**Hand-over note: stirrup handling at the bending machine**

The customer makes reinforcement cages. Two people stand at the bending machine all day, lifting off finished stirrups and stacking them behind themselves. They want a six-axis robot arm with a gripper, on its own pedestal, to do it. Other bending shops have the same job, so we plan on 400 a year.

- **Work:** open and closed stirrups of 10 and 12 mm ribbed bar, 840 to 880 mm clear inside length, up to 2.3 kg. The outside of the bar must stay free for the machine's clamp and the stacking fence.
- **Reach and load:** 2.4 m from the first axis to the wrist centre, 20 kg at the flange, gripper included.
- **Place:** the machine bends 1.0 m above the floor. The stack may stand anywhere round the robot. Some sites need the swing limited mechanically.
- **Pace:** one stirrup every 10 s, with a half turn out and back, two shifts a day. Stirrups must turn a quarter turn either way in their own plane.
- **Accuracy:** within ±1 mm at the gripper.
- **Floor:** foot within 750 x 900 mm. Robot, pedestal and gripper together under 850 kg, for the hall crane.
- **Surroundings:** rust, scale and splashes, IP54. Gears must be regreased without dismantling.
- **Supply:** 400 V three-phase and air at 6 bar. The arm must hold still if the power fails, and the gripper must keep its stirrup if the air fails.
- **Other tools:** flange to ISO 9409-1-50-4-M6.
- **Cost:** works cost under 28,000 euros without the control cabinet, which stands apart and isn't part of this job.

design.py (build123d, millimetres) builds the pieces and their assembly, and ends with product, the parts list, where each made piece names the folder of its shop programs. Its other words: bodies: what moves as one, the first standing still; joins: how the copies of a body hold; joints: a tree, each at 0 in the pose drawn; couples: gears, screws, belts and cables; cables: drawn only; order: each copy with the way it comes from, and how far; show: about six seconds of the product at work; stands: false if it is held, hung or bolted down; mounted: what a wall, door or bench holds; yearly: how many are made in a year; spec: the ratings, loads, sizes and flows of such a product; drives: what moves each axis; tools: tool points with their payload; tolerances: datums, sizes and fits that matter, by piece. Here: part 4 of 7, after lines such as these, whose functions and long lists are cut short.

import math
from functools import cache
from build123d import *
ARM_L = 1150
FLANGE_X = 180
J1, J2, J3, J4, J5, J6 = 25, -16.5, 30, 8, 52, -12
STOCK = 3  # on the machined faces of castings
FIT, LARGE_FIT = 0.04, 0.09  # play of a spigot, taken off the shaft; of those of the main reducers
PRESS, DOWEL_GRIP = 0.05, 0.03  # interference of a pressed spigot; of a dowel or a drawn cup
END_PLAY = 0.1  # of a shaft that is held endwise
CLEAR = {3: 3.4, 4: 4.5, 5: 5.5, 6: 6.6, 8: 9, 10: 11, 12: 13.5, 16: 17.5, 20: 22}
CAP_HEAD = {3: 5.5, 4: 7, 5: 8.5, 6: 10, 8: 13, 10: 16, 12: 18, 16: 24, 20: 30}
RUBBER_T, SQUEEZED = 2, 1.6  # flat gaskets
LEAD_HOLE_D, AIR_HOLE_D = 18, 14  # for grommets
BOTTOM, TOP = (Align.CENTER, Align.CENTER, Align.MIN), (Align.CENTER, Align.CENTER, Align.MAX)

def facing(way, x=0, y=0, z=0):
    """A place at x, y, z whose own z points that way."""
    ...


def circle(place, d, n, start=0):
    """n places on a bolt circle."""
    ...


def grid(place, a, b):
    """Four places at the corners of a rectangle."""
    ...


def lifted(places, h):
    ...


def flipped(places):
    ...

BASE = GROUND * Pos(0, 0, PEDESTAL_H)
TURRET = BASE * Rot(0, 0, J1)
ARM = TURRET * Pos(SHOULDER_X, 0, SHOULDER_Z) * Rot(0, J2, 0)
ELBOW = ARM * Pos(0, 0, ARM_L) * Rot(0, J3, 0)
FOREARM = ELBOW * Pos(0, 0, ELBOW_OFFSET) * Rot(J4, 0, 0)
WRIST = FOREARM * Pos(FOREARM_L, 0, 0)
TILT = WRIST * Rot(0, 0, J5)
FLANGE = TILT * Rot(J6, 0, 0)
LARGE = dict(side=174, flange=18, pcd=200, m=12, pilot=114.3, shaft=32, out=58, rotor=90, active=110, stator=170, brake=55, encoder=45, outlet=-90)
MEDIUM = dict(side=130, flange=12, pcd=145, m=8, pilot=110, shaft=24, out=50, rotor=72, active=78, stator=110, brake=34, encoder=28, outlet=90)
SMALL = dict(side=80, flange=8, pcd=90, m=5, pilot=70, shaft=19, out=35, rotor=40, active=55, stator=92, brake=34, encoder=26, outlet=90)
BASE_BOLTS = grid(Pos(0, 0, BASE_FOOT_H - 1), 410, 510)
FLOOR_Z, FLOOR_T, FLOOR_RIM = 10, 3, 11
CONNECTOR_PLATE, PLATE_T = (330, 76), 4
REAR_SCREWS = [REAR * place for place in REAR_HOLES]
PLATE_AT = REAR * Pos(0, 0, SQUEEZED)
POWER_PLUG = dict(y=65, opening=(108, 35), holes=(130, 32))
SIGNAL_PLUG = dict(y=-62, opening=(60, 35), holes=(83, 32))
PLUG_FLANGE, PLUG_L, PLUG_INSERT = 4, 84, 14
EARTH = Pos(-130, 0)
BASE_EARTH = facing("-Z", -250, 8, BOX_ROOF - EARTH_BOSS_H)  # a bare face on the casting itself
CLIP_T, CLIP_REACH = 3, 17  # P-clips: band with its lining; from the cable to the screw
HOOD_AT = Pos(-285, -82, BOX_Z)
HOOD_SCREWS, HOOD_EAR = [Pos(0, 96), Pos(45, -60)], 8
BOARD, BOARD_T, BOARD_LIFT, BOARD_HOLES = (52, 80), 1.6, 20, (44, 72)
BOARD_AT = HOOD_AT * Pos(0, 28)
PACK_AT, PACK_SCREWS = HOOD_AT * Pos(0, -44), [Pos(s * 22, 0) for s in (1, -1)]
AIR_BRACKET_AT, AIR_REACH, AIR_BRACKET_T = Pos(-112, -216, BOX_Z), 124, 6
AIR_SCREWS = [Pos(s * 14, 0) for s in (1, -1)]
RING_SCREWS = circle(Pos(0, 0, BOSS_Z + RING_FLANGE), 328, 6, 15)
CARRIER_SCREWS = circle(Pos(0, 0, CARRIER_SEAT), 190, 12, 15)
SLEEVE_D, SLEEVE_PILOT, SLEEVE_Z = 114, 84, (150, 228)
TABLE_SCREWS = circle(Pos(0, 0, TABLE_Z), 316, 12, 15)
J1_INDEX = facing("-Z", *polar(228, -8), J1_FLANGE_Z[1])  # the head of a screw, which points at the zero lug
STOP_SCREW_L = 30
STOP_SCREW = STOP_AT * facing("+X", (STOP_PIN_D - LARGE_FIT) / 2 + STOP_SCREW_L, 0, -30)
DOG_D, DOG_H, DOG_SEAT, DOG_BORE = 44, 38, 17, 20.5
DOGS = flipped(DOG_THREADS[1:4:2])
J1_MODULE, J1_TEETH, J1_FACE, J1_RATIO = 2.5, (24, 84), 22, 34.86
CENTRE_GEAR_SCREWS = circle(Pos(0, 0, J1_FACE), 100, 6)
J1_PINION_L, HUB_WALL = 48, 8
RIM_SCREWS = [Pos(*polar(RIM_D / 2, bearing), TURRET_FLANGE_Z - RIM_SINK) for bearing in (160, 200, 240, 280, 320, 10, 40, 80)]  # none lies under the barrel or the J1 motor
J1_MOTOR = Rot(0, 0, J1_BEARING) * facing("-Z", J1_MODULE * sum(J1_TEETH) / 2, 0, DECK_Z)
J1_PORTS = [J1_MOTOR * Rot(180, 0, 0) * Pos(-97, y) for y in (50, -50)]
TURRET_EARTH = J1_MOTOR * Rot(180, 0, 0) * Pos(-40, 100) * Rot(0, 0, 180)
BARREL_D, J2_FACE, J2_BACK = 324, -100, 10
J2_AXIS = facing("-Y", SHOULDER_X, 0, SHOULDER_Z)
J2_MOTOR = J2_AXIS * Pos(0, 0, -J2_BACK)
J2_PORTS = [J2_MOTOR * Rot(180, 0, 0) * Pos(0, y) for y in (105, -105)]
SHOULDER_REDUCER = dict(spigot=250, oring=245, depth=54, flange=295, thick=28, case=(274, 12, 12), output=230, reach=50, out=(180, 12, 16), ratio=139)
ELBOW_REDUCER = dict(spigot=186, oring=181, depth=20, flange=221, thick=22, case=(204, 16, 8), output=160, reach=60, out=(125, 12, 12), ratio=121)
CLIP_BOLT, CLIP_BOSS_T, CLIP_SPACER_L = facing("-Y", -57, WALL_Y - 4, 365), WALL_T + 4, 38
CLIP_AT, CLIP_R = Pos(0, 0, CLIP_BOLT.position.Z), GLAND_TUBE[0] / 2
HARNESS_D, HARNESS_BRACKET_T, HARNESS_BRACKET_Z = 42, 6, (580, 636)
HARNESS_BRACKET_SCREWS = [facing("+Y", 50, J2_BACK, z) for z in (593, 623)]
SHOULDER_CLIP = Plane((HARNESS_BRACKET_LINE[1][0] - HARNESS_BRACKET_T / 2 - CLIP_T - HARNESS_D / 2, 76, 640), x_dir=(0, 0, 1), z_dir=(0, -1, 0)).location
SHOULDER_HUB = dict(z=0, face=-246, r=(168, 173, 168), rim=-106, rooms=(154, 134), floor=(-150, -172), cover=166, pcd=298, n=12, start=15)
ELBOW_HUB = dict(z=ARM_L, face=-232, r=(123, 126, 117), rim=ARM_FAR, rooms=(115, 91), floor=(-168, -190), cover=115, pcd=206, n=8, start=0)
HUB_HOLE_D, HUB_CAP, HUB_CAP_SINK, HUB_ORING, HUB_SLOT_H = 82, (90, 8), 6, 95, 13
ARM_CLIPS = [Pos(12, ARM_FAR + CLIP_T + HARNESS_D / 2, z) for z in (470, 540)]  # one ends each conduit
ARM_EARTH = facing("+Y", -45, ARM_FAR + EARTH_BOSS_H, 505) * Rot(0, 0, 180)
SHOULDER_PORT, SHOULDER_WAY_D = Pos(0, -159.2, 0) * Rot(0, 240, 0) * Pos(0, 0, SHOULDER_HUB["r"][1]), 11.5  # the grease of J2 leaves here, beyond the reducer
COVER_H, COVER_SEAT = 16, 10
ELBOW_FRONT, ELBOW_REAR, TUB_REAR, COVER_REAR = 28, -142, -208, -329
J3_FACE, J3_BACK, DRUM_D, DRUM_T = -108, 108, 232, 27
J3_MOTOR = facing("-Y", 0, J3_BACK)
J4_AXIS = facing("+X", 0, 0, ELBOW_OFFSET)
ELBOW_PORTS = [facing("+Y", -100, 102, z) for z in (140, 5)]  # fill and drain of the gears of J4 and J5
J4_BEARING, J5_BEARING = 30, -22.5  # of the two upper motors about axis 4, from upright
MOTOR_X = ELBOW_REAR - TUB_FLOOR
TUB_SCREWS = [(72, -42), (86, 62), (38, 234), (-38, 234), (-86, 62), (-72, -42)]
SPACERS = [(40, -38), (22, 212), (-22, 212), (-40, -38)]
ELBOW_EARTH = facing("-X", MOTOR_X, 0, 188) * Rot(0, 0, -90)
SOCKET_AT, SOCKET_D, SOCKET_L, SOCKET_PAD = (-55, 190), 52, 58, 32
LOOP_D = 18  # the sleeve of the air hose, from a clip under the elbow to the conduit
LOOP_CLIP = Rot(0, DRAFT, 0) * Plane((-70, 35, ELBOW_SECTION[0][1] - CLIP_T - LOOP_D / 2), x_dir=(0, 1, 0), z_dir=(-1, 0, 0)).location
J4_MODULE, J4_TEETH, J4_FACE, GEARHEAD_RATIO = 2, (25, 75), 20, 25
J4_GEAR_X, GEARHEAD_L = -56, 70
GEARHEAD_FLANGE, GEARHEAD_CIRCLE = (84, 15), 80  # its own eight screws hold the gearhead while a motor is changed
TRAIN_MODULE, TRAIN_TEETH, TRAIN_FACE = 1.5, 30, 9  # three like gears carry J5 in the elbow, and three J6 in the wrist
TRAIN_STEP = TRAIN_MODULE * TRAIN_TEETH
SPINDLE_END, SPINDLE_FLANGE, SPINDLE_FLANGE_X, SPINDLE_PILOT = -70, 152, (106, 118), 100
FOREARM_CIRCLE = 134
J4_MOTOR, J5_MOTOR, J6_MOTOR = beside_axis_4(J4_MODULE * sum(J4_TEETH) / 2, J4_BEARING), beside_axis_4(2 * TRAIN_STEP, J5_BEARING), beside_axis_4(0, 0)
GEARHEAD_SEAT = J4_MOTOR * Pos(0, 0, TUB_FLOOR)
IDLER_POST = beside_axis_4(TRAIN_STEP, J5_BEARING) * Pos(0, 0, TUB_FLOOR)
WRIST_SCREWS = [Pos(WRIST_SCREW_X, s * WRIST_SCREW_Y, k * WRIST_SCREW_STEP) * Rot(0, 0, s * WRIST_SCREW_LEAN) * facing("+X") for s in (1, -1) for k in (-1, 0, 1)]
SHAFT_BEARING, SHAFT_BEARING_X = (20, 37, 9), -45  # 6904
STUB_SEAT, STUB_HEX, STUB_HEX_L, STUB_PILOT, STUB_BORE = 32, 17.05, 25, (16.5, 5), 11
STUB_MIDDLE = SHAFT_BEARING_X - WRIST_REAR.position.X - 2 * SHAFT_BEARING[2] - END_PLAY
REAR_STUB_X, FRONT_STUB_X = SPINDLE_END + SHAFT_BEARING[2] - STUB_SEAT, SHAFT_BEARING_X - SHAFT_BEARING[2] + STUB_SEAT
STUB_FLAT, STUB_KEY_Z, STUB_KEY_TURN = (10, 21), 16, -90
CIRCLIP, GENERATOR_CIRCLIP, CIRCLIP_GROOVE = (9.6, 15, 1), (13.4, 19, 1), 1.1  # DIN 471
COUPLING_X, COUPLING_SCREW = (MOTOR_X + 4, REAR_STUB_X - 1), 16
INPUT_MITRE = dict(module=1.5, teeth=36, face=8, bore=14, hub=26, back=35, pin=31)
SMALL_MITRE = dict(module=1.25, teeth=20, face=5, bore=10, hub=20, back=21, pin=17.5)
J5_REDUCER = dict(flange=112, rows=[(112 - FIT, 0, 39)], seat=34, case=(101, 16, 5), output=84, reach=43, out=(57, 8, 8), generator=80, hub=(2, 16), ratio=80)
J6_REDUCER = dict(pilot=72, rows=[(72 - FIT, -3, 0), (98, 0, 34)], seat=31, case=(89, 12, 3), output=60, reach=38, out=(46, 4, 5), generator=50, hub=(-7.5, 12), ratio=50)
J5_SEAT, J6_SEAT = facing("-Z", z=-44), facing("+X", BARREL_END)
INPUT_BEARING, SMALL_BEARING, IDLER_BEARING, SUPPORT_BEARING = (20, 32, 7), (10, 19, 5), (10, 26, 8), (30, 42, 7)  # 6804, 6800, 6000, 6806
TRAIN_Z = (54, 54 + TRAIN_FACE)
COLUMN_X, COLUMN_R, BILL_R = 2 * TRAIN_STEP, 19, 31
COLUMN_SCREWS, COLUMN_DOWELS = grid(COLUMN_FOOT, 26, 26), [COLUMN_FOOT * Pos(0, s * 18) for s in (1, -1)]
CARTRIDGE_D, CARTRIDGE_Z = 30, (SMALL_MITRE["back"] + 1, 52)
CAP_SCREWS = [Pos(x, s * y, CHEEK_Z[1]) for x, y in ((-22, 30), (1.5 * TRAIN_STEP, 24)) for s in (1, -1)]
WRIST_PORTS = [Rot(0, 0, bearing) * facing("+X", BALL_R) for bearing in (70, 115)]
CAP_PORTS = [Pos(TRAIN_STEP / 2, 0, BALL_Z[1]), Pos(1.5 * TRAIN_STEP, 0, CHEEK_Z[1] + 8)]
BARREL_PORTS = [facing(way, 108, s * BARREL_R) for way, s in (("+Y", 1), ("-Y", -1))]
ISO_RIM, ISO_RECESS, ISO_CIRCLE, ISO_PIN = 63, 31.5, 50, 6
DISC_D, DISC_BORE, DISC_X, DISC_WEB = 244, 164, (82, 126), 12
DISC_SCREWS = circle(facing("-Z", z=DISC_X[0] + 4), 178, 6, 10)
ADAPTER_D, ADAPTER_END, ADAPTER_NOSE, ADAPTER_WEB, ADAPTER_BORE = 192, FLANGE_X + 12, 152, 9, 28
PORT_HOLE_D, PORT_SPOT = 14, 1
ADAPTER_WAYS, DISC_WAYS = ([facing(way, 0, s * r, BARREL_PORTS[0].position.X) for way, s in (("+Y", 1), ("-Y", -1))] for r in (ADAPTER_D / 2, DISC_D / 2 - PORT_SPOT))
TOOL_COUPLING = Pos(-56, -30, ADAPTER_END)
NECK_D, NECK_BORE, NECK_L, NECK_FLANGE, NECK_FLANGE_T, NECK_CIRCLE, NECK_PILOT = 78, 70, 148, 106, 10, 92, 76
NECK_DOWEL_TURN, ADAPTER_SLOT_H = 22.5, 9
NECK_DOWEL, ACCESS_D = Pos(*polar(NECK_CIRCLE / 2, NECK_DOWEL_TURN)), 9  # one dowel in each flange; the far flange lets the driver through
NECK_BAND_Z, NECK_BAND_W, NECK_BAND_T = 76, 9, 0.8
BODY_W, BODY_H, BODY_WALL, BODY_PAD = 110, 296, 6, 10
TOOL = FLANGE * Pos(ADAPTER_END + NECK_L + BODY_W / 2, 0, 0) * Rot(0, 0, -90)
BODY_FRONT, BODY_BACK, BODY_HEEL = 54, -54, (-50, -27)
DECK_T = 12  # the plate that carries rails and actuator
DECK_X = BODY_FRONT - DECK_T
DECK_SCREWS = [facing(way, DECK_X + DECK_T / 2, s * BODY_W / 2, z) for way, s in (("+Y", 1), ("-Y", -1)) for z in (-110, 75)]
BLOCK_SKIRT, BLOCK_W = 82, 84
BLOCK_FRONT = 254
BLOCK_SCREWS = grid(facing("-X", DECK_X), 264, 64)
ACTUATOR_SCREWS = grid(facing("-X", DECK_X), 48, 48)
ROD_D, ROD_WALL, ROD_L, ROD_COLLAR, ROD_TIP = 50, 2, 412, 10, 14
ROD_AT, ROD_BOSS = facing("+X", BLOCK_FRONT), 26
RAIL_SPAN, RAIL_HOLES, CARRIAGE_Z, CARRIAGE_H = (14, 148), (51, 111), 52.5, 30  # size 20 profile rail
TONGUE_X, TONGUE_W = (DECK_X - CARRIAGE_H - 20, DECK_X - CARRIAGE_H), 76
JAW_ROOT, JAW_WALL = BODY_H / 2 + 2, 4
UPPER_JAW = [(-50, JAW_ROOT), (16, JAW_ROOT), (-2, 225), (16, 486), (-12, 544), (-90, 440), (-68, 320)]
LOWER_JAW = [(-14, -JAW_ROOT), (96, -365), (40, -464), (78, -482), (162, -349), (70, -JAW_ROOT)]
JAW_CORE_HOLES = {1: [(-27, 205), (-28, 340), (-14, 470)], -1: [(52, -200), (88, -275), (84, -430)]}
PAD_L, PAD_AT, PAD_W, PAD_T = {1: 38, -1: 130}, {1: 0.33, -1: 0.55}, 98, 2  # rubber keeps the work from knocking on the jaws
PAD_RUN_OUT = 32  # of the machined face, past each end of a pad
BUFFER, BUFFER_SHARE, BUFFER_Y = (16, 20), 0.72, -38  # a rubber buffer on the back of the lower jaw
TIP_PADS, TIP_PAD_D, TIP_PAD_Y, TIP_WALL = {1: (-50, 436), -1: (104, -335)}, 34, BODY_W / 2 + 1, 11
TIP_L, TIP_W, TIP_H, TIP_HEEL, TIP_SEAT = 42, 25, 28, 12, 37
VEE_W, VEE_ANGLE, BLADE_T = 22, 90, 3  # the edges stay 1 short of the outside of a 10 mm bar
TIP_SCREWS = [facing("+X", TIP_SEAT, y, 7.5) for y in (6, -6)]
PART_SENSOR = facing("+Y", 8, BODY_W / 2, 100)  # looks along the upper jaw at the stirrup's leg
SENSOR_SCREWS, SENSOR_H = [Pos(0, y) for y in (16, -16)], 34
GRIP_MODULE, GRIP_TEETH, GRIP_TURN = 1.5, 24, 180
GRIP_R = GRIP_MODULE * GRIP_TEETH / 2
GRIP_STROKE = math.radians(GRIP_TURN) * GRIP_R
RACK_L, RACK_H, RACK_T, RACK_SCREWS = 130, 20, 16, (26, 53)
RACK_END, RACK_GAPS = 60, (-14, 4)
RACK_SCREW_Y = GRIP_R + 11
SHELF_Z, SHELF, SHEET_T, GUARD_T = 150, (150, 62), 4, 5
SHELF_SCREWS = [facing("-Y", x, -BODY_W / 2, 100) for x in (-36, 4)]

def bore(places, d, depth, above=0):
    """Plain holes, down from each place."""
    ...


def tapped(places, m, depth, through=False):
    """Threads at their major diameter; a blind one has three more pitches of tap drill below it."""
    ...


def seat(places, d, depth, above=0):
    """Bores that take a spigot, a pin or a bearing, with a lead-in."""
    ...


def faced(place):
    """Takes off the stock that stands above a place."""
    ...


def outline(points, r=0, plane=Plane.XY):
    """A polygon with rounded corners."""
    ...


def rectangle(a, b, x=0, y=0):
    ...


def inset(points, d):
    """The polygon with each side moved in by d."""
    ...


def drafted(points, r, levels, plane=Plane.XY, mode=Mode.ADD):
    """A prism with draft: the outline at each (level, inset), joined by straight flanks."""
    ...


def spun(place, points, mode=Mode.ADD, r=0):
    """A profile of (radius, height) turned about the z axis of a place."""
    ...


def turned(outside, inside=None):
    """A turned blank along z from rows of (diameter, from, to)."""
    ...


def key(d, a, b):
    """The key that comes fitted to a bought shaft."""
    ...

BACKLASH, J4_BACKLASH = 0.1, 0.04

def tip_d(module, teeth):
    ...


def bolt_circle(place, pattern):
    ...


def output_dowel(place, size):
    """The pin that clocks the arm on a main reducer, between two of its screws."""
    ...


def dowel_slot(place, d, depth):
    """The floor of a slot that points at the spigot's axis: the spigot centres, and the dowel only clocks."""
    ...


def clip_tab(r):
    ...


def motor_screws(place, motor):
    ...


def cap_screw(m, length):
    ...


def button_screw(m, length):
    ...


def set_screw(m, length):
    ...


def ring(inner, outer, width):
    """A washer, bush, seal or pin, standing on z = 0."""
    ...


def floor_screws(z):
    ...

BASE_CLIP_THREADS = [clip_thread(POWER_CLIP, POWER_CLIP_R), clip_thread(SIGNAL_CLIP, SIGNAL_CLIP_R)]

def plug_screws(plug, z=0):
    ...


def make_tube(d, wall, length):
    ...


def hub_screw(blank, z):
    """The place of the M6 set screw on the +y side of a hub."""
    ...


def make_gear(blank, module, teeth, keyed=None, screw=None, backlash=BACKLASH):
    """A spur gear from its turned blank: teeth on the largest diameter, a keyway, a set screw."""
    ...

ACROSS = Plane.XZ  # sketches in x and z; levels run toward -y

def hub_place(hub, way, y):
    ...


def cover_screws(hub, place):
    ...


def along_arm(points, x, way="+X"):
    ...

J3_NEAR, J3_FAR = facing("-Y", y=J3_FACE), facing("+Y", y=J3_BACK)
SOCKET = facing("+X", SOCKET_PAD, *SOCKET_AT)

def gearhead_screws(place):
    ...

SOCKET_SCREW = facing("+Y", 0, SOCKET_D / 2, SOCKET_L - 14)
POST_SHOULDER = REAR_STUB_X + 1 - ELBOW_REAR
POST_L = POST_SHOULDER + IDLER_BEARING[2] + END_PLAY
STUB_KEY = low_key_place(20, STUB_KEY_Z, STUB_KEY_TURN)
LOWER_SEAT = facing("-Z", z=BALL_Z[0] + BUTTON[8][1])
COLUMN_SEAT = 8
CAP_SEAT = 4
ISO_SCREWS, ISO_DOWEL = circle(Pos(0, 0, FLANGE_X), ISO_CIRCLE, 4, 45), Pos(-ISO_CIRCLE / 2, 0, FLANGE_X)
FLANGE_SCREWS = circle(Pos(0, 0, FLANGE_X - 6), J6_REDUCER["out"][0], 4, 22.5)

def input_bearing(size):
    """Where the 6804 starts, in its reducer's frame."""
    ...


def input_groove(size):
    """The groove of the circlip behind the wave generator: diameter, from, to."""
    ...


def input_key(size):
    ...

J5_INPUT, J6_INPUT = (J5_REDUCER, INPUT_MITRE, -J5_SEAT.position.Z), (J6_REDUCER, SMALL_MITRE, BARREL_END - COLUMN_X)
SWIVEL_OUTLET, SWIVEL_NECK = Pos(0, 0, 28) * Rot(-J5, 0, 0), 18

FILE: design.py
def make_conduit_swivel():
    """The elbow turns freely on its stud, and so keeps looking toward the conduit as J5 swings."""
    with BuildPart() as part:
        turned([(44, SWIVEL_NECK + END_PLAY, 42)])
        bore([Pos(0, 0, 42)], 22, 7)
        spun(SWIVEL_OUTLET, [(0, 0), (20, 0), (20, 22), (26, 28), (26, 40), (0, 40)])
        faced(facing("-Z", z=SWIVEL_NECK + END_PLAY))
        bore([facing("-Z", z=SWIVEL_NECK)], 20.1, 12.1)
    return part.part


# ================================================================ tool
def disc_profile():
    rear, front, r = *DISC_X, DISC_D / 2
    return [(DISC_BORE / 2, rear), (r - 22, rear), (r - 17, rear + 6), (r - 4, rear + 6), (r, rear + 10), (r, front - 1), (r - 1, front), (r - 5, front), (r - 5, rear + DISC_WEB), (DISC_BORE / 2, rear + DISC_WEB)]


def make_guard_disc():
    with BuildPart() as part:
        spun(Location(), disc_profile())
        bore(DISC_SCREWS, 10, 0, 4)
        bore(DISC_SCREWS, CLEAR[5], DISC_WEB)
        bore(DISC_WAYS, PORT_HOLE_D + 8, 0, 2)
        bore(DISC_WAYS, PORT_HOLE_D, 6, 1)
    return part.part


def adapter_profile():
    rim, r = DISC_X[0] + DISC_WEB, ADAPTER_D / 2
    outside = [(r, rim), (r, rim + 21), (r - 8, rim + 25), (r - 8, 140), (ADAPTER_NOSE / 2, ADAPTER_END)]
    inside = [(NECK_PILOT / 2, ADAPTER_END), (NECK_PILOT / 2, ADAPTER_END - 3), (ADAPTER_BORE / 2, ADAPTER_END - 3), (ADAPTER_BORE / 2, FLANGE_X), (ISO_RIM / 2, FLANGE_X), (ISO_RIM / 2, FLANGE_X - 3), (ADAPTER_NOSE / 2 - 2, FLANGE_X - 3), (DISC_BORE / 2, 142), (DISC_BORE / 2, rim)]
    return outside + inside


def adapter_slot():
    return dowel_slot(Pos(0, 0, ADAPTER_END) * NECK_DOWEL * Rot(0, 0, NECK_DOWEL_TURN), 6, ADAPTER_SLOT_H)


def make_tool_adapter():
    with BuildPart() as part:
        spun(Location(), adapter_profile())
        web = ADAPTER_END - FLANGE_X + 3
        tapped([place * Pos(0, 0, 4 - DISC_WEB) for place in DISC_SCREWS], 5, 11)
        bore(lifted(ISO_SCREWS, ADAPTER_WEB), CLEAR[6], ADAPTER_WEB)
        seat(flipped([ISO_DOWEL]), ISO_PIN - DOWEL_GRIP, ADAPTER_WEB)
        tapped(circle(Pos(0, 0, ADAPTER_END), NECK_CIRCLE, 4), 6, web, through=True)
        extrude(adapter_slot(), ADAPTER_SLOT_H, mode=Mode.SUBTRACT)
        tapped([TOOL_COUPLING], 16, web, through=True)
        tapped(lifted(ADAPTER_WAYS, 1), 10, 17, through=True)
    return part.part


def make_tool_coupling():
    """Parts the tool's air and wires."""
    with BuildPart() as part:
        turned([(16, -14, 0), (20, 0, 12), (18, 12, 30)])
    return part.part


NECK = [(NECK_PILOT - FIT, -2.5, 0), (NECK_FLANGE, 0, NECK_FLANGE_T), (NECK_D, NECK_FLANGE_T, NECK_L - NECK_FLANGE_T), (NECK_FLANGE, NECK_L - NECK_FLANGE_T, NECK_L), (NECK_PILOT - FIT, NECK_L, NECK_L + 2.5)], [(NECK_BORE, -2.5, NECK_L + 2.5)]
NECK_SCREWS, NECK_THREADS = circle(Pos(0, 0, NECK_FLANGE_T), NECK_CIRCLE, 4), circle(Pos(0, 0, NECK_L), NECK_CIRCLE, 4, 45)
NECK_DOWELS = [NECK_DOWEL * facing("-Z"), NECK_DOWEL * Pos(0, 0, NECK_L)]


def make_tool_neck():
    with BuildPart() as part:
        turned(*NECK)
        bore(NECK_SCREWS, CLEAR[6], NECK_FLANGE_T)
        bore(lifted(NECK_SCREWS, NECK_L - NECK_FLANGE_T), ACCESS_D, NECK_FLANGE_T)
        tapped(NECK_THREADS, 6, NECK_FLANGE_T, through=True)
        seat(NECK_DOWELS, 6 - DOWEL_GRIP, NECK_FLANGE_T)
    return part.part


def make_neck_band():
    """A worm-drive clip with its screw housing below, and an eye that guides the tool's lead."""
    x, y, _ = TOOL_COUPLING.position
    r, eye = NECK_D / 2, math.hypot(x, y) - NECK_D / 2
    with BuildPart() as part:
        add(ring(NECK_D, NECK_D + 2 * NECK_BAND_T, NECK_BAND_W))
        with Locations(Rot(0, 0, -25) * Pos(r + 7.2, 0, NECK_BAND_W / 2) * facing("+Y", y=-12)):
            add(ring(10, 14, 24))
        with Locations(Rot(0, 0, math.degrees(math.atan2(y, x))) * Pos(r + NECK_BAND_T / 2, 0)):
            Box(eye - 11, 2 * NECK_BAND_T, NECK_BAND_W, align=(Align.MIN, Align.CENTER, Align.MIN))
        with Locations((x, y)):
            add(ring(21, 21 + 2 * NECK_BAND_T, NECK_BAND_W))
    return part.part


NECK_IN_TOOL = TOOL.inverse() * FLANGE * facing("+X", ADAPTER_END)
BODY_SCREWS, BODY_DOWEL = [NECK_IN_TOOL * place for place in lifted(NECK_THREADS, BODY_PAD)], NECK_IN_TOOL * NECK_DOWELS[1] * Rot(180, 0, 0)
BODY_SIDE = facing("-Y", y=-BODY_W / 2)
DECK_W = BODY_W - 2 * BODY_WALL + 4
AIR_WAY = (26, -38, 112)
AIR_HOLE, DECK_AIR_HOLE = facing("-Y", AIR_WAY[0], -BODY_W / 2 - SHEET_T, AIR_WAY[2]), facing("-X", DECK_X, AIR_WAY[1] + 8, AIR_WAY[2] - 10)


@cache
def gripper_body_casting():
    half, front = BODY_H / 2, BODY_FRONT + STOCK
    with BuildPart() as part:
        side = [(front, -half), (front, half), (BODY_BACK, half), (BODY_BACK, BODY_HEEL[0]), (BODY_HEEL[1], -half)]
        drafted(side, 3, [(-BODY_W / 2 - 2, 1), (0, 0), (BODY_W / 2 + 2, 1)], ACROSS)
    return part.part


@cache
def gripper_body_core():
    half = BODY_H / 2 + 20
    with BuildPart() as part:
        room = [(BODY_FRONT + 25, -half), (BODY_FRONT + 25, half), (BODY_BACK + 6, half), (BODY_BACK + 6, BODY_HEEL[0] + 1), (BODY_HEEL[1] + 11.5, -half)]
        drafted(room, 3, [(BODY_WALL - BODY_W / 2, 2), (BODY_WALL - BODY_W / 2 + 3, 0.8), (0, 0), (BODY_W / 2 - BODY_WALL - 3, 0.8), (BODY_W / 2 - BODY_WALL, 2)], ACROSS)
        with Locations(BODY_SIDE * Pos(-6, 0, 0)):
            Box(96, 102, BODY_PAD + 2, align=TOP, mode=Mode.SUBTRACT)
    return part.part


def make_gripper_body():
    with BuildPart() as part:
        add(gripper_body_casting())
        add(gripper_body_core(), mode=Mode.SUBTRACT)
        faced(BODY_SIDE)
        faced(facing("+Y", y=BODY_W / 2))
        faced(facing("+X", BODY_FRONT))
        with Locations(facing("+X", BODY_FRONT)):
            Box(BODY_H + 10, DECK_W + 0.1, DECK_T, align=TOP, mode=Mode.SUBTRACT)
        seat([BODY_SIDE], NECK_PILOT, 4)
        bore(BODY_SCREWS, CAP_HEAD[6] + 1, 0, BODY_W - BODY_PAD)
        bore(BODY_SCREWS, CLEAR[6], BODY_PAD)
        seat([BODY_DOWEL], 6, BODY_PAD + 3)
        tapped([PART_SENSOR * place for place in SENSOR_SCREWS], 4, BODY_WALL + 2, through=True)
        tapped(SHELF_SCREWS, 5, BODY_WALL + 2, through=True)
        bore(DECK_SCREWS, CLEAR[6], BODY_WALL + 2)
        bore(lifted([AIR_HOLE], -SHEET_T), LEAD_HOLE_D, BODY_WALL + 2)
    return part.part


def rail_screws(x):
    return [facing("-X", x, 0, s * z) for s in (1, -1) for z in RAIL_HOLES]


def make_deck():
    with BuildPart() as part:
        extrude(outline(rectangle(DECK_W, BODY_H), 2, Plane.YZ.offset(DECK_X)), DECK_T)
        bore([facing("-X", DECK_X)], 32, DECK_T)
        bore([DECK_AIR_HOLE], AIR_HOLE_D, DECK_T)
        bore(BLOCK_SCREWS + ACTUATOR_SCREWS, CLEAR[6], DECK_T)
        tapped(rail_screws(DECK_X), 5, DECK_T, through=True)
        tapped(lifted(DECK_SCREWS, (DECK_W - BODY_W) / 2), 6, 14)
    return part.part


def block_sections(wall):
    rows = [(BLOCK_SKIRT - 10, 116, BLOCK_W / 2 + 1), (200 - wall / 2, 113.5, BLOCK_W / 2 - 1.3), (BLOCK_FRONT + 2 - 2.4 * wall, 33 + 2 * wall, BLOCK_W / 2 - 2.3)]
    return [outline(rectangle(2 * (half - wall), 2 * (high - wall)), 4, Plane.YZ.offset(x)) for x, high, half in rows]


@cache
def block_casting():
    with BuildPart() as part:
        drafted(rectangle(BODY_W, BODY_H), 5, [(BODY_FRONT - STOCK, 0), (BLOCK_SKIRT - 9, 0.5), (BLOCK_SKIRT - 3, 3), (BLOCK_SKIRT, 9)], Plane.YZ)
        loft(block_sections(0), ruled=True)
    return part.part


@cache
def block_core():
    with BuildPart() as part:
        drafted(rectangle(BODY_W, BODY_H), 4, [(BODY_FRONT - 28, 6), (BODY_FRONT - STOCK, 5), (BLOCK_SKIRT - 10, 5.5), (BLOCK_SKIRT - 5, 10)], Plane.YZ)
        loft(block_sections(JAW_WALL), ruled=True)
        bore([place * Pos(0, 0, STOCK - DECK_T) for place in BLOCK_SCREWS], 18, 30)
        spun(ROD_AT, [(0, 0), (20, 0), (16, -ROD_BOSS), (0, -ROD_BOSS)], Mode.SUBTRACT)
    return part.part


def make_block():
    with BuildPart() as part:
        add(block_casting())
        add(block_core(), mode=Mode.SUBTRACT)
        faced(facing("-X", BODY_FRONT))
        faced(ROD_AT)
        tapped(lifted(BLOCK_SCREWS, -DECK_T), 6, 13)
        tapped([ROD_AT], 20, ROD_BOSS + 1, through=True)
    return part.part


ROD_PLUG = [(20, -ROD_BOSS - 2, -5), (16.4, -5, 0), (ROD_D + 6, 0, ROD_COLLAR), (ROD_D - 2 * ROD_WALL - 0.1, ROD_COLLAR, ROD_COLLAR + 30)], [(0, -ROD_BOSS - 2, 8), (38, 8, ROD_COLLAR + 30)]


def make_rod_plug():
    with BuildPart() as part:
        turned(*ROD_PLUG)
    return part.part


def make_rod():
    return make_tube(ROD_D, ROD_WALL, ROD_L - ROD_COLLAR - ROD_TIP)


ROD_NOSE = [(ROD_D - 2 * ROD_WALL - 0.1, -12, 0), (ROD_D, 0, ROD_TIP)], None
ROD_NOSE_R = 12


def make_rod_tip():
    with BuildPart() as part:
        turned([(*ROD_NOSE[0][0][:2], 1)])
        Cylinder(ROD_D / 2, ROD_TIP, align=BOTTOM)
        fillet(part.edges().sort_by(Axis.Z)[-1], ROD_NOSE_R)
    return part.part


def jaw_side(side):
    return UPPER_JAW if side > 0 else LOWER_JAW


def tip_pad(side):
    return facing("+Y", TIP_PADS[side][0], TIP_PAD_Y, TIP_PADS[side][1])


def tip_place(side):
    """A tip stands along its own x, and its vee looks straight away from the other's at half stroke."""
    (x, z), (other_x, other_z) = TIP_PADS[side], TIP_PADS[-side]
    return Plane(tip_pad(side).position, x_dir=(0, 1, 0), z_dir=(x - other_x, 0, z - other_z + side * GRIP_STROKE)).location * Pos(0, 0, -TIP_HEEL)


@cache
def jaw_casting(side):
    half = BODY_W / 2
    with BuildPart() as part:
        drafted(jaw_side(side), 5, [(-half, 4), (3 - half, 1.2), (0, 0), (half - 3, 1.2), (half, 4)], ACROSS)
        spun(tip_pad(side), [(0, -3), (TIP_PAD_D / 2 + 0.5, -3), (TIP_PAD_D / 2, 2), (0, 2)])
        low, high = RAIL_SPAN[0] - 2, JAW_ROOT + 4
        tongue = rectangle(TONGUE_X[1] - TONGUE_X[0] + 4, high - low, sum(TONGUE_X) / 2, side * (low + high) / 2)
        drafted(tongue, 2, [(-TONGUE_W / 2, 0.7), (0, 0), (TONGUE_W / 2, 0.7)], ACROSS)
    return part.part


@cache
def jaw_core(side):
    half = BODY_W / 2 - JAW_WALL
    with BuildPart() as part:
        drafted(inset(jaw_side(side), JAW_WALL + 1.2), 4, [(-half, 2), (2 - half, 0), (half - 2, 0), (half, 2)], ACROSS)
        faced(tongue_end(side) * Pos(0, 0, RAIL_SPAN[0] - JAW_ROOT - 12))
        spun(tip_pad(side), [(0, 0), (17, 0), (14, -TIP_WALL), (0, -TIP_WALL)], Mode.SUBTRACT)
        for x, z in JAW_CORE_HOLES[side]:
            spun(facing("+Y", x, half, z), [(0, -2), (13, -2), (13, JAW_WALL), (12, 25), (0, 25)])
        if side < 0:
            spun(BUFFER_AT, [(0, 0), (12, 0), (9, -10), (0, -10)], Mode.SUBTRACT)
    return part.part


def carriage_screws(side):
    return grid(facing("-X", TONGUE_X[0] + 6, 0, side * CARRIAGE_Z), 36, 32)


def rack_screws(side):
    return [facing("-X", TONGUE_X[0], side * RACK_SCREW_Y, side * z) for z in RACK_SCREWS]


def on_jaw(a, b, share):
    """A place on a jaw's face from corner a to corner b, a millimetre under the cast skin, looking out."""
    return Pos(a[0] + (b[0] - a[0]) * share, 0, a[1] + (b[1] - a[1]) * share) * Rot(0, math.degrees(math.atan2(b[1] - a[1], a[0] - b[0])), 0) * Pos(0, 0, -1)


TONGUE_END = JAW_ROOT - 6
JAW_FACES = {side: on_jaw(*jaw_side(side)[3:5], PAD_AT[side]) for side in (1, -1)}
BUFFER_AT = on_jaw(*LOWER_JAW[:2], BUFFER_SHARE) * Pos(0, BUFFER_Y, -1.5)


def tongue_end(side):
    return facing("-Z" if side > 0 else "+Z", z=side * RAIL_SPAN[0])


def tip_holes(side):
    return [tip_place(side) * place for place in lifted(TIP_SCREWS, -TIP_SEAT)]


def tongue_faces(side):
    """The faces for the carriage and for the rack."""
    return [facing(way, x, 0, side * TONGUE_END / 2) for way, x in (("+X", TONGUE_X[1]), ("-X", TONGUE_X[0]))]


def rack_relief(side):
    """Room for the other jaw's rack to slide by."""
    return outline(rectangle(TONGUE_END, 44, side * TONGUE_END / 2, -side * 30), 11, Plane(facing("-X", TONGUE_X[0] + 1)))


def make_jaw(side):
    with BuildPart() as part:
        add(jaw_casting(side))
        add(jaw_core(side), mode=Mode.SUBTRACT)
        faced(tongue_end(side))
        faced(tip_pad(side))
        tapped(tip_holes(side), 4, TIP_WALL + 1, through=True)
        with Locations(*tongue_faces(side)):
            Box(TONGUE_END, BODY_W, 3, align=BOTTOM, mode=Mode.SUBTRACT)
        extrude(rack_relief(side), 3, mode=Mode.SUBTRACT)
        bore(carriage_screws(side), 9.5, 0, 6)
        bore(carriage_screws(side), CLEAR[5], 14)
        tapped(rack_screws(side), 5, 12)
        with Locations(JAW_FACES[side]):
            Box(PAD_L[side] + 2 * PAD_RUN_OUT, BODY_W + 10, 3, align=BOTTOM, mode=Mode.SUBTRACT)
        if side < 0:
            bore([BUFFER_AT], BUFFER[0] + 2, 0, 3)
            tapped([BUFFER_AT], 8, 11, through=True)
    return part.part


def make_upper_jaw():
    return make_jaw(1)


def make_lower_jaw():
    return make_jaw(-1)


VEE_H = VEE_W / 2 / math.tan(math.radians(VEE_ANGLE / 2))


def make_jaw_tip():
    with BuildPart() as part:
        extrude(outline(rectangle(TIP_L, TIP_W, TIP_L / 2)), TIP_H)
        extrude(outline([((TIP_L - VEE_W) / 2, TIP_H), (TIP_L / 2, TIP_H - VEE_H), ((TIP_L + VEE_W) / 2, TIP_H)], plane=ACROSS), TIP_W, both=True, mode=Mode.SUBTRACT)
        with Locations((TIP_L / 2, 0, TIP_H)):
            Box(TIP_L, TIP_W - 2 * BLADE_T, VEE_H + 1, align=TOP, mode=Mode.SUBTRACT)
        bore(TIP_SCREWS, CAP_HEAD[4] + 1, 0, TIP_L)
        bore(TIP_SCREWS, CLEAR[4], TIP_SEAT)
    return part.part


def make_jaw_buffer():
    with BuildPart() as part:
        turned([(8, -10, 0), (BUFFER[0], 0, BUFFER[1])])
    return part.part


def make_jaw_pad(side):
    with BuildPart() as part:
        extrude(outline(rectangle(PAD_L[side], PAD_W), 1), PAD_T)
    return part.part


def make_upper_pad():
    return make_jaw_pad(1)


def make_lower_pad():
    return make_jaw_pad(-1)


def make_rail():
    with BuildPart() as part:
        extrude(outline([(-10, 0), (10, 0), (10, 5), (7, 8), (7, 11), (10, 14), (10, 17.5), (-10, 17.5), (-10, 14), (-7, 11), (-7, 8), (-10, 5)], plane=Plane.YZ.offset(RAIL_SPAN[0])), RAIL_SPAN[1] - RAIL_SPAN[0])
        holes = [Pos(z, 0, 9) for z in RAIL_HOLES]
        bore(holes, 6, 9)
        bore(holes, 9.5, 0, 9)
    return part.part


def make_carriage():
    with BuildPart() as part:
        with Locations((CARRIAGE_Z, 0, CARRIAGE_H)):
            Box(77, 44, CARRIAGE_H - 4.6, align=TOP)
        extrude(outline([(-10.05, 0), (10.05, 0), (10.05, 5.05), (7.05, 8.05), (7.05, 10.95), (10.05, 13.95), (10.05, 17.55), (-10.05, 17.55), (-10.05, 13.95), (-7.05, 10.95), (-7.05, 8.05), (-10.05, 5.05)], plane=Plane.YZ), RAIL_SPAN[1], mode=Mode.SUBTRACT)
        bore(grid(Pos(CARRIAGE_Z, 0, CARRIAGE_H), 36, 32), 5, 8)
    return part.part


def make_rack():
    """Along x, with its pitch line on the x axis and the teeth toward +y; a gap lies at the origin."""
    pitch, slope = math.pi * GRIP_MODULE, math.tan(math.radians(20))
    half = lambda h: (pitch / 2 + BACKLASH) / 2 + h * slope
    with BuildPart() as part:
        with Locations((RACK_END, GRIP_MODULE, 0)):
            Box(RACK_L, RACK_H, RACK_T, align=(Align.MAX, Align.MAX, Align.MIN))
        root, tip = -1.25 * GRIP_MODULE, GRIP_MODULE + 0.1
        with BuildSketch() as gaps:
            with Locations(*[(k * pitch, 0) for k in range(*RACK_GAPS)]):
                Polygon((-half(root), root), (half(root), root), (half(tip), tip), (-half(tip), tip), align=None)
        extrude(gaps.sketch, RACK_T, mode=Mode.SUBTRACT)
        bore([Pos(x, GRIP_R - RACK_SCREW_Y, RACK_T) for x in RACK_SCREWS], CLEAR[5], RACK_T)
    return part.part


GRIP_PINION_L = BODY_FRONT - 2 - TONGUE_X[0] + RACK_T
GRIP_PINION = [(26, 0, GRIP_PINION_L - RACK_T + 1), (tip_d(GRIP_MODULE, GRIP_TEETH), GRIP_PINION_L - RACK_T + 1, GRIP_PINION_L)], [(15, 0, 35), (0, 35, GRIP_PINION_L)]


def make_grip_pinion():
    with BuildPart() as part:
        add(make_gear(GRIP_PINION, GRIP_MODULE, GRIP_TEETH, (15, 0, 22)))
        tapped([hub_screw(GRIP_PINION, 28)], 4, 6.5, through=True)
    return part.part


def make_actuator():
    """The case of the rotary air actuator: its shaft points to +z."""
    with BuildPart() as part:
        extrude(outline(rectangle(76, 62), 6), -98)
        extrude(outline(rectangle(58, 62, 0, -42), 6, Plane.YZ.offset(-88)), 176)
        bore([Location()], 15.1, 30)
        bore([Pos(0, 0, -30)], 40.2, 30)
        bore(grid(Location(), 48, 48), 6, 12)
    return part.part


def make_actuator_shaft():
    with BuildPart() as part:
        turned([(40, -59.9, -30.1), (15, -30.1, 36)])
        key(15, 4, 23)
    return part.part


def folded(line, plane, thickness, radius):
    """The section of sheet bent along a middle line, with that inner radius."""
    with BuildSketch(plane) as sketch:
        with BuildLine() as middle:
            FilletPolyline(*line, radius=radius + thickness / 2)
        trace(middle.line, line_width=thickness)
    return sketch.sketch


SHELF_X = (-62, 92)
SHELF_LINE = [(-BODY_W / 2 - SHEET_T / 2, 86), (-BODY_W / 2 - SHEET_T / 2, SHELF_Z - SHEET_T / 2), (-BODY_W / 2 - SHELF[1], SHELF_Z - SHEET_T / 2)]
SHELF_Y = -BODY_W / 2 - 40
VALVE_SCREWS, PLUG_X = [Pos(x, SHELF_Y, SHELF_Z) for x in (26, 42)], -40
VALVE_PORT = Pos(72, SHELF_Y, SHELF_Z)
GUARD_W, GUARD_BEND = 30, 8
GUARD_LINE = [(52, SHELF_Z + GUARD_T / 2), (2, SHELF_Z + GUARD_T / 2), (2, 268), (-24, 316), (-72, 304)]


def make_valve_bracket():
    with BuildPart() as part:
        extrude(folded(SHELF_LINE, Plane.YZ.offset(SHELF_X[0]), SHEET_T, SHEET_T), SHELF_X[1] - SHELF_X[0], dir=(1, 0, 0))
        bore(lifted(SHELF_SCREWS, SHEET_T), CLEAR[5], SHEET_T)
        bore(VALVE_SCREWS + [Pos(PLUG_X, SHELF_Y, SHELF_Z)], CLEAR[5], SHEET_T)
        bore([AIR_HOLE], LEAD_HOLE_D, SHEET_T)
        bore([VALVE_PORT], 22, SHEET_T)
    return part.part


def make_sensor_guard():
    with BuildPart() as part:
        extrude(folded(GUARD_LINE, Plane.XZ.offset(-SHELF_Y), GUARD_T, GUARD_BEND), GUARD_W / 2, both=True)
        bore(lifted(VALVE_SCREWS, GUARD_T), CLEAR[5], GUARD_T)
    return part.part


def make_grip_valve():
    with BuildPart() as part:
        extrude(outline(rectangle(28, 28, SHELF_Y, SHELF_Z - SHEET_T - 14), 9, Plane.YZ.offset(-26)), 116)
        bore(lifted(VALVE_SCREWS, -SHEET_T), 5, 12)
    return part.part


def make_sensor_plug():
    """Joins the leads of the three sensors to the valve's; it stands under the guard."""
    with BuildPart() as part:
        turned([(24, 0, 42), (32, 42, 128), (24, 128, 142)])
        bore([facing("-Z")], 5, 12)
    return part.part


def make_part_sensor():
    """Its lens looks along -y, at the height of the vees."""
    with BuildPart() as part:
        extrude(outline(rectangle(18, 46), 3), SENSOR_H)
        with Locations(facing("-Y", 0, -23, TIP_PAD_Y - BODY_W / 2 + TIP_L / 2)):
            Cylinder(6, 3, align=BOTTOM)
        bore(lifted(SENSOR_SCREWS, SENSOR_H), CLEAR[4], SENSOR_H)
    return part.part


# ================================================================ places
def meshed(bearing, turn, teeth, other):
    """The turn of a gear that meshes, at that bearing, with one that has been turned by turn."""
    return (bearing + 180 - (0.5 - (bearing - turn) * teeth / 360) * 360 / other) % (360 / other)


def on(frame, places):
    return [frame * place for place in places]


MOTOR_1, MOTOR_2, MOTOR_3 = TURRET * J1_MOTOR, TURRET * J2_MOTOR, ELBOW * J3_MOTOR
MOTOR_4, MOTOR_5, MOTOR_6 = on(ELBOW, (J4_MOTOR, J5_MOTOR, J6_MOTOR))
ROTOR_1 = MOTOR_1 * Rot(0, 0, 180 / J1_TEETH[0])
J5_IDLER_TURN = meshed(180 + J5_BEARING, J4 + 180 + STUB_KEY_TURN, TRAIN_TEETH, TRAIN_TEETH)
ROTOR_5 = MOTOR_5 * Rot(0, 0, meshed(180 + J5_BEARING, J5_IDLER_TURN, TRAIN_TEETH, TRAIN_TEETH))
ROTOR_6 = MOTOR_6 * Rot(0, 0, J4)
LARGE_MOTORS, SMALL_MOTORS = [MOTOR_1, MOTOR_2], [MOTOR_4, MOTOR_5, MOTOR_6]
CENTRE_GEAR_AT = TURRET * Pos(0, 0, SLEEVE_Z[1])
J1_PINION_AT = ROTOR_1 * Pos(0, 0, LARGE["out"] - J1_PINION_L)
SHOULDER_CASE, SHOULDER_OUTPUT = TURRET * J2_AXIS * Pos(0, 0, -J2_FACE), ARM * facing("-Y", y=J2_FACE)
ELBOW_CASE, ELBOW_OUTPUT = ELBOW * J3_NEAR, ARM * facing("-Y", 0, J3_FACE, ARM_L)
SHOULDER_COVER, ELBOW_COVER = (ARM * hub_place(hub, "-Y", hub["face"]) for hub in (SHOULDER_HUB, ELBOW_HUB))
GEARHEAD = ELBOW * GEARHEAD_SEAT
GEARHEAD_OUTPUT = GEARHEAD * Rot(0, 0, meshed(180 + J4_BEARING, J4, J4_TEETH[1], J4_TEETH[0]))
J4_PINION_AT = GEARHEAD_OUTPUT * Pos(0, 0, GEARHEAD_L + 1.5)
J5_PINION_AT, COUPLING_AT = (place * Pos(0, 0, COUPLING_X[0] - MOTOR_X) for place in (ROTOR_5, ROTOR_6))
ROLL, NOSE = FOREARM * facing("+X"), ELBOW * J4_AXIS
STUBS = [ROLL * Pos(0, 0, REAR_STUB_X) * Rot(0, 0, 180), WRIST * facing("-X", FRONT_STUB_X) * Rot(0, 0, 180)]
J5_GEAR_AT, POST_AT = STUBS[0] * Rot(0, 0, STUB_KEY_TURN), ELBOW * IDLER_POST

STUB_BEARINGS = [stub * Pos(0, 0, z) for stub in STUBS for z in (STUB_SEAT - SHAFT_BEARING[2], STUB_SEAT + STUB_MIDDLE)]
LARGE_MITRES = [WRIST * facing("-X") * Rot(0, 0, 180), WRIST * facing("-Z") * Rot(0, 0, 180 / INPUT_MITRE["teeth"])]
CARTRIDGES, IDLER_AT = [TILT, TILT * Pos(COLUMN_X, 0, 0)], TILT * Pos(TRAIN_STEP, 0, 0)
HALF_TOOTH = 180 / SMALL_MITRE["teeth"]
IDLER_TURN = meshed(0, HALF_TOOTH - J5, TRAIN_TEETH, TRAIN_TEETH)
SECOND_TURN = meshed(0, IDLER_TURN, TRAIN_TEETH, TRAIN_TEETH)
SMALL_MITRES = [LARGE_MITRES[0], WRIST * Rot(0, 0, HALF_TOOTH), CARTRIDGES[1] * Rot(0, 0, SECOND_TURN), TILT * facing("+X", COLUMN_X) * Rot(0, 0, HALF_TOOTH - SECOND_TURN)]
CARTRIDGE_BEARINGS = [place * Pos(0, 0, z) for place in CARTRIDGES for z in (CARTRIDGE_Z[0], CARTRIDGE_Z[1] - SMALL_BEARING[2])]
IDLERS = [IDLER_AT, POST_AT * Pos(0, 0, POST_SHOULDER - 1 - TRAIN_Z[0])]
INPUTS = [(LARGE_MITRES[1] * Pos(0, 0, J5_INPUT[2]), J5_REDUCER), (SMALL_MITRES[3] * Pos(0, 0, J6_INPUT[2]), J6_REDUCER)]
INPUT_BEARINGS = [place * Pos(0, 0, input_bearing(size)) for place, size in INPUTS]
PILOT_BEARINGS = [place * Pos(0, 0, size["reach"] - SMALL_BEARING[2]) for place, size in INPUTS]
LOW_KEYS = [stub * STUB_KEY for stub in STUBS] + [place * input_key(size) for place, size in INPUTS]
HUB_PINS = [mitre * facing("+X", -SMALL_MITRE["hub"] / 2, 0, SMALL_MITRE["pin"]) for mitre in SMALL_MITRES]
GENERATOR_CLIPS = [place * Pos(0, 0, input_groove(size)[2] - GENERATOR_CIRCLIP[2]) for place, size in INPUTS]
INPUT_PIN = LARGE_MITRES[1] * facing("+X", -INPUT_MITRE["hub"] / 2, 0, INPUT_MITRE["pin"])
OUTPUT_DOWELS = [output_dowel(place * Pos(0, 0, size["reach"] - 12), size) for place, size in ((SHOULDER_OUTPUT, SHOULDER_REDUCER), (ELBOW_OUTPUT, ELBOW_REDUCER))]
FACE = FLANGE * facing("+X")
NECK_AT = FACE * Pos(0, 0, ADAPTER_END)
SOCKET_END = ELBOW * SOCKET * Pos(0, 0, SOCKET_L)
RAILS = [TOOL * facing("-X", DECK_X) * Rot(0, 0, turn) for turn in (0, 180)]
RACKS = [TOOL * Plane((TONGUE_X[0] - RACK_T, s * GRIP_R, 0), x_dir=(0, 0, s), z_dir=(1, 0, 0)).location for s in (1, -1)]
ACTUATOR = TOOL * facing("-X", BODY_FRONT)
GRIP_PINION_AT = ACTUATOR * Pos(0, 0, 2)
AIR_VALVE = BASE * AIR_BRACKET_AT * Pos(0, -AIR_REACH, AIR_BRACKET_T)
POWER_AT, SIGNAL_AT = (BASE * PLATE_AT * Pos(plug["y"], 0, PLATE_T) for plug in (POWER_PLUG, SIGNAL_PLUG))
EARTH_AT = BASE * PLATE_AT * EARTH * Rot(0, 180, 0)
BONDS = [TURRET * TURRET_EARTH, ELBOW * ELBOW_EARTH, BASE * BASE_EARTH, ARM * ARM_EARTH]
CLIP_TABS = [TURRET * CLIP_AT * clip_tab(CLIP_R), *(place * clip_tab(HARNESS_D / 2) for place in [*on(ARM, ARM_CLIPS), TURRET * SHOULDER_CLIP]), *on(BASE, lifted(BASE_CLIP_THREADS, CLIP_T)), ELBOW * LOOP_CLIP * clip_tab(LOOP_D / 2)]
HUB_FLOORS = [ARM * hub_place(hub, "-Y", hub["floor"][0]) for hub in (SHOULDER_HUB, ELBOW_HUB)]
HUB_CAPS = [ARM * hub_place(hub, "-Y", hub["floor"][1] + HUB_CAP_SINK) for hub in (SHOULDER_HUB, ELBOW_HUB)]
LEAD_HOLES = [BASE * BOARD_AT, TOOL * AIR_HOLE]
PORTS = on(TURRET, J1_PORTS + J2_PORTS)
TIPS = [TOOL * tip_place(side) for side in (1, -1)]

CAP, ROUND, GRUB = (cap_screw, "ISO4762"), (button_screw, "ISO7380"), (set_screw, "ISO4026")
SCREWS = {  # kind, thread, length, places
    "Base screw": (CAP, 20, 60, on(BASE, lifted(BASE_BOLTS, 3))),
    "Ring screw": (CAP, 6, 20, on(BASE, RING_SCREWS)),
    "Carrier screw": (CAP, 12, 110, on(BASE, CARRIER_SCREWS)),
    "Floor plate screw": (ROUND, 5, 12, on(BASE, floor_screws(FLOOR_Z - SQUEEZED - FLOOR_T))),
    "Connector plate screw": (ROUND, 6, 16, on(BASE, lifted(REAR_SCREWS, SQUEEZED + PLATE_T))),
    "Connector screw": (CAP, 4, 10, on(BASE * PLATE_AT, plug_screws(POWER_PLUG, PLATE_T + PLUG_FLANGE) + plug_screws(SIGNAL_PLUG, PLATE_T + PLUG_FLANGE))),
    "Earth screw": (ROUND, 6, 16, [BASE * PLATE_AT * EARTH * Pos(0, 0, PLATE_T)]),
    "Earth bond screw": (ROUND, 6, 10, lifted(BONDS, 1)),
    "Board screw": (CAP, 3, 6, grid(BASE * BOARD_AT * Pos(0, 0, BOARD_LIFT + BOARD_T), *BOARD_HOLES)),
    "Battery screw": (CAP, 4, 10, on(BASE * PACK_AT, lifted(PACK_SCREWS, 3))),
    "Hood screw": (CAP, 6, 20, on(BASE * HOOD_AT, lifted(HOOD_SCREWS, HOOD_EAR))),
    "Air bracket screw": (ROUND, 6, 16, on(BASE * AIR_BRACKET_AT, lifted(AIR_SCREWS, AIR_BRACKET_T))),
    "Centre gear screw": (CAP, 6, 35, on(CENTRE_GEAR_AT, CENTRE_GEAR_SCREWS)),
    "Turntable screw": (CAP, 12, 40, on(TURRET, TABLE_SCREWS)),
    "Turret screw": (CAP, 12, 25, on(TURRET, RIM_SCREWS)),
    "J1 index screw": (CAP, 12, 16, [TURRET * J1_INDEX]),
    "Dog screw": (CAP, 20, 35, on(TURRET, lifted(DOGS, DOG_SEAT))),
    "Stop pin set screw": (GRUB, 10, STOP_SCREW_L, [BASE * STOP_SCREW]),
    "Harness bracket screw": (ROUND, 6, 16, on(TURRET, lifted(HARNESS_BRACKET_SCREWS, HARNESS_BRACKET_T))),
    "Shoulder grease plug": (GRUB, 16, 12, [ARM * SHOULDER_PORT * Pos(0, 0, -1)]),
    "Clip bolt": (ROUND, 8, 30, [TURRET * CLIP_BOLT]),
    "Clip screw": (ROUND, 8, 12, CLIP_TABS),
    "Large motor screw": (CAP, 12, 30, flipped([p for motor in LARGE_MOTORS for p in motor_screws(motor * Pos(0, 0, -LARGE["flange"]), LARGE)])),
    "J2 case screw": (CAP, 12, 50, bolt_circle(SHOULDER_CASE * Pos(0, 0, SHOULDER_REDUCER["thick"]), SHOULDER_REDUCER["case"])),
    "J2 draw screw": (CAP, 8, 90, [SHOULDER_CASE * Pos(0, 0, 20)]),
    "J2 output screw": (CAP, 16, 50, bolt_circle(ARM * hub_place(SHOULDER_HUB, "-Y", SHOULDER_HUB["floor"][1]), SHOULDER_REDUCER["out"])),
    "J3 output screw": (CAP, 12, 45, bolt_circle(ARM * hub_place(ELBOW_HUB, "-Y", ELBOW_HUB["floor"][1]), ELBOW_REDUCER["out"])),
    "Cover screw": (ROUND, 8, 20, cover_screws(SHOULDER_HUB, SHOULDER_COVER * Pos(0, 0, COVER_SEAT)) + cover_screws(ELBOW_HUB, ELBOW_COVER * Pos(0, 0, COVER_SEAT))),
    "J3 case screw": (CAP, 8, 40, bolt_circle(ELBOW_CASE * Pos(0, 0, ELBOW_REDUCER["thick"]), ELBOW_REDUCER["case"])),
    "J3 motor screw": (CAP, 8, 25, flipped(motor_screws(MOTOR_3 * Pos(0, 0, -MEDIUM["flange"]), MEDIUM))),
    "Gearhead screw": (CAP, 5, 25, gearhead_screws(GEARHEAD * Pos(0, 0, GEARHEAD_FLANGE[1]))),
    "J4 motor screw": (CAP, 5, 16, flipped(motor_screws(MOTOR_4 * Pos(0, 0, -SMALL["flange"]), SMALL))),
    "Small motor screw": (CAP, 5, 20, flipped([p for motor in SMALL_MOTORS[1:] for p in motor_screws(motor * Pos(0, 0, -SMALL["flange"]), SMALL)])),
    "Motor plate screw": (CAP, 8, 30, on(ELBOW, along_arm(TUB_SCREWS, MOTOR_X, "-X"))),
    "Idler screw": (CAP, 6, 70, [POST_AT * Pos(0, 0, POST_L + 1.6)]),
    "Elbow grease plug": (GRUB, 10, 10, on(ELBOW, ELBOW_PORTS)),
    "Rear cover screw": (ROUND, 6, 16, on(ELBOW, along_arm(SPACERS, COVER_REAR, "-X"))),
    "Socket set screw": (GRUB, 6, 6, [ELBOW * SOCKET * SOCKET_SCREW * Pos(0, 0, -0.05)]),
    "Forearm screw": (CAP, 8, 25, flipped(circle(ROLL * Pos(0, 0, SPINDLE_FLANGE_X[0]), FOREARM_CIRCLE, 8, 22.5))),
    "Wrist screw": (CAP, 8, 50, on(WRIST, WRIST_SCREWS)),
    "Wrist grease plug": (GRUB, 8, 8, on(WRIST, lifted(WRIST_PORTS, -0.5))),
    "Small grease plug": (GRUB, 6, 6, on(TILT, lifted(CAP_PORTS + BARREL_PORTS, -0.5))),
    "J5 case screw": (CAP, 5, 45, bolt_circle(WRIST * J5_SEAT * Pos(0, 0, J5_REDUCER["seat"]), J5_REDUCER["case"])),
    "J5 output screw": (ROUND, 8, 16, bolt_circle(TILT * LOWER_SEAT, J5_REDUCER["out"])),
    "Column screw": (CAP, 8, 20, on(TILT, lifted(COLUMN_SCREWS, COLUMN_SEAT))),
    "Gear cap screw": (CAP, 4, 12, on(TILT, lifted(CAP_SCREWS, CAP_SEAT))),
    "J6 case screw": (CAP, 3, 40, bolt_circle(TILT * J6_SEAT * Pos(0, 0, J6_REDUCER["seat"]), J6_REDUCER["case"])),
    "Flange screw": (CAP, 5, 16, on(FACE, FLANGE_SCREWS)),
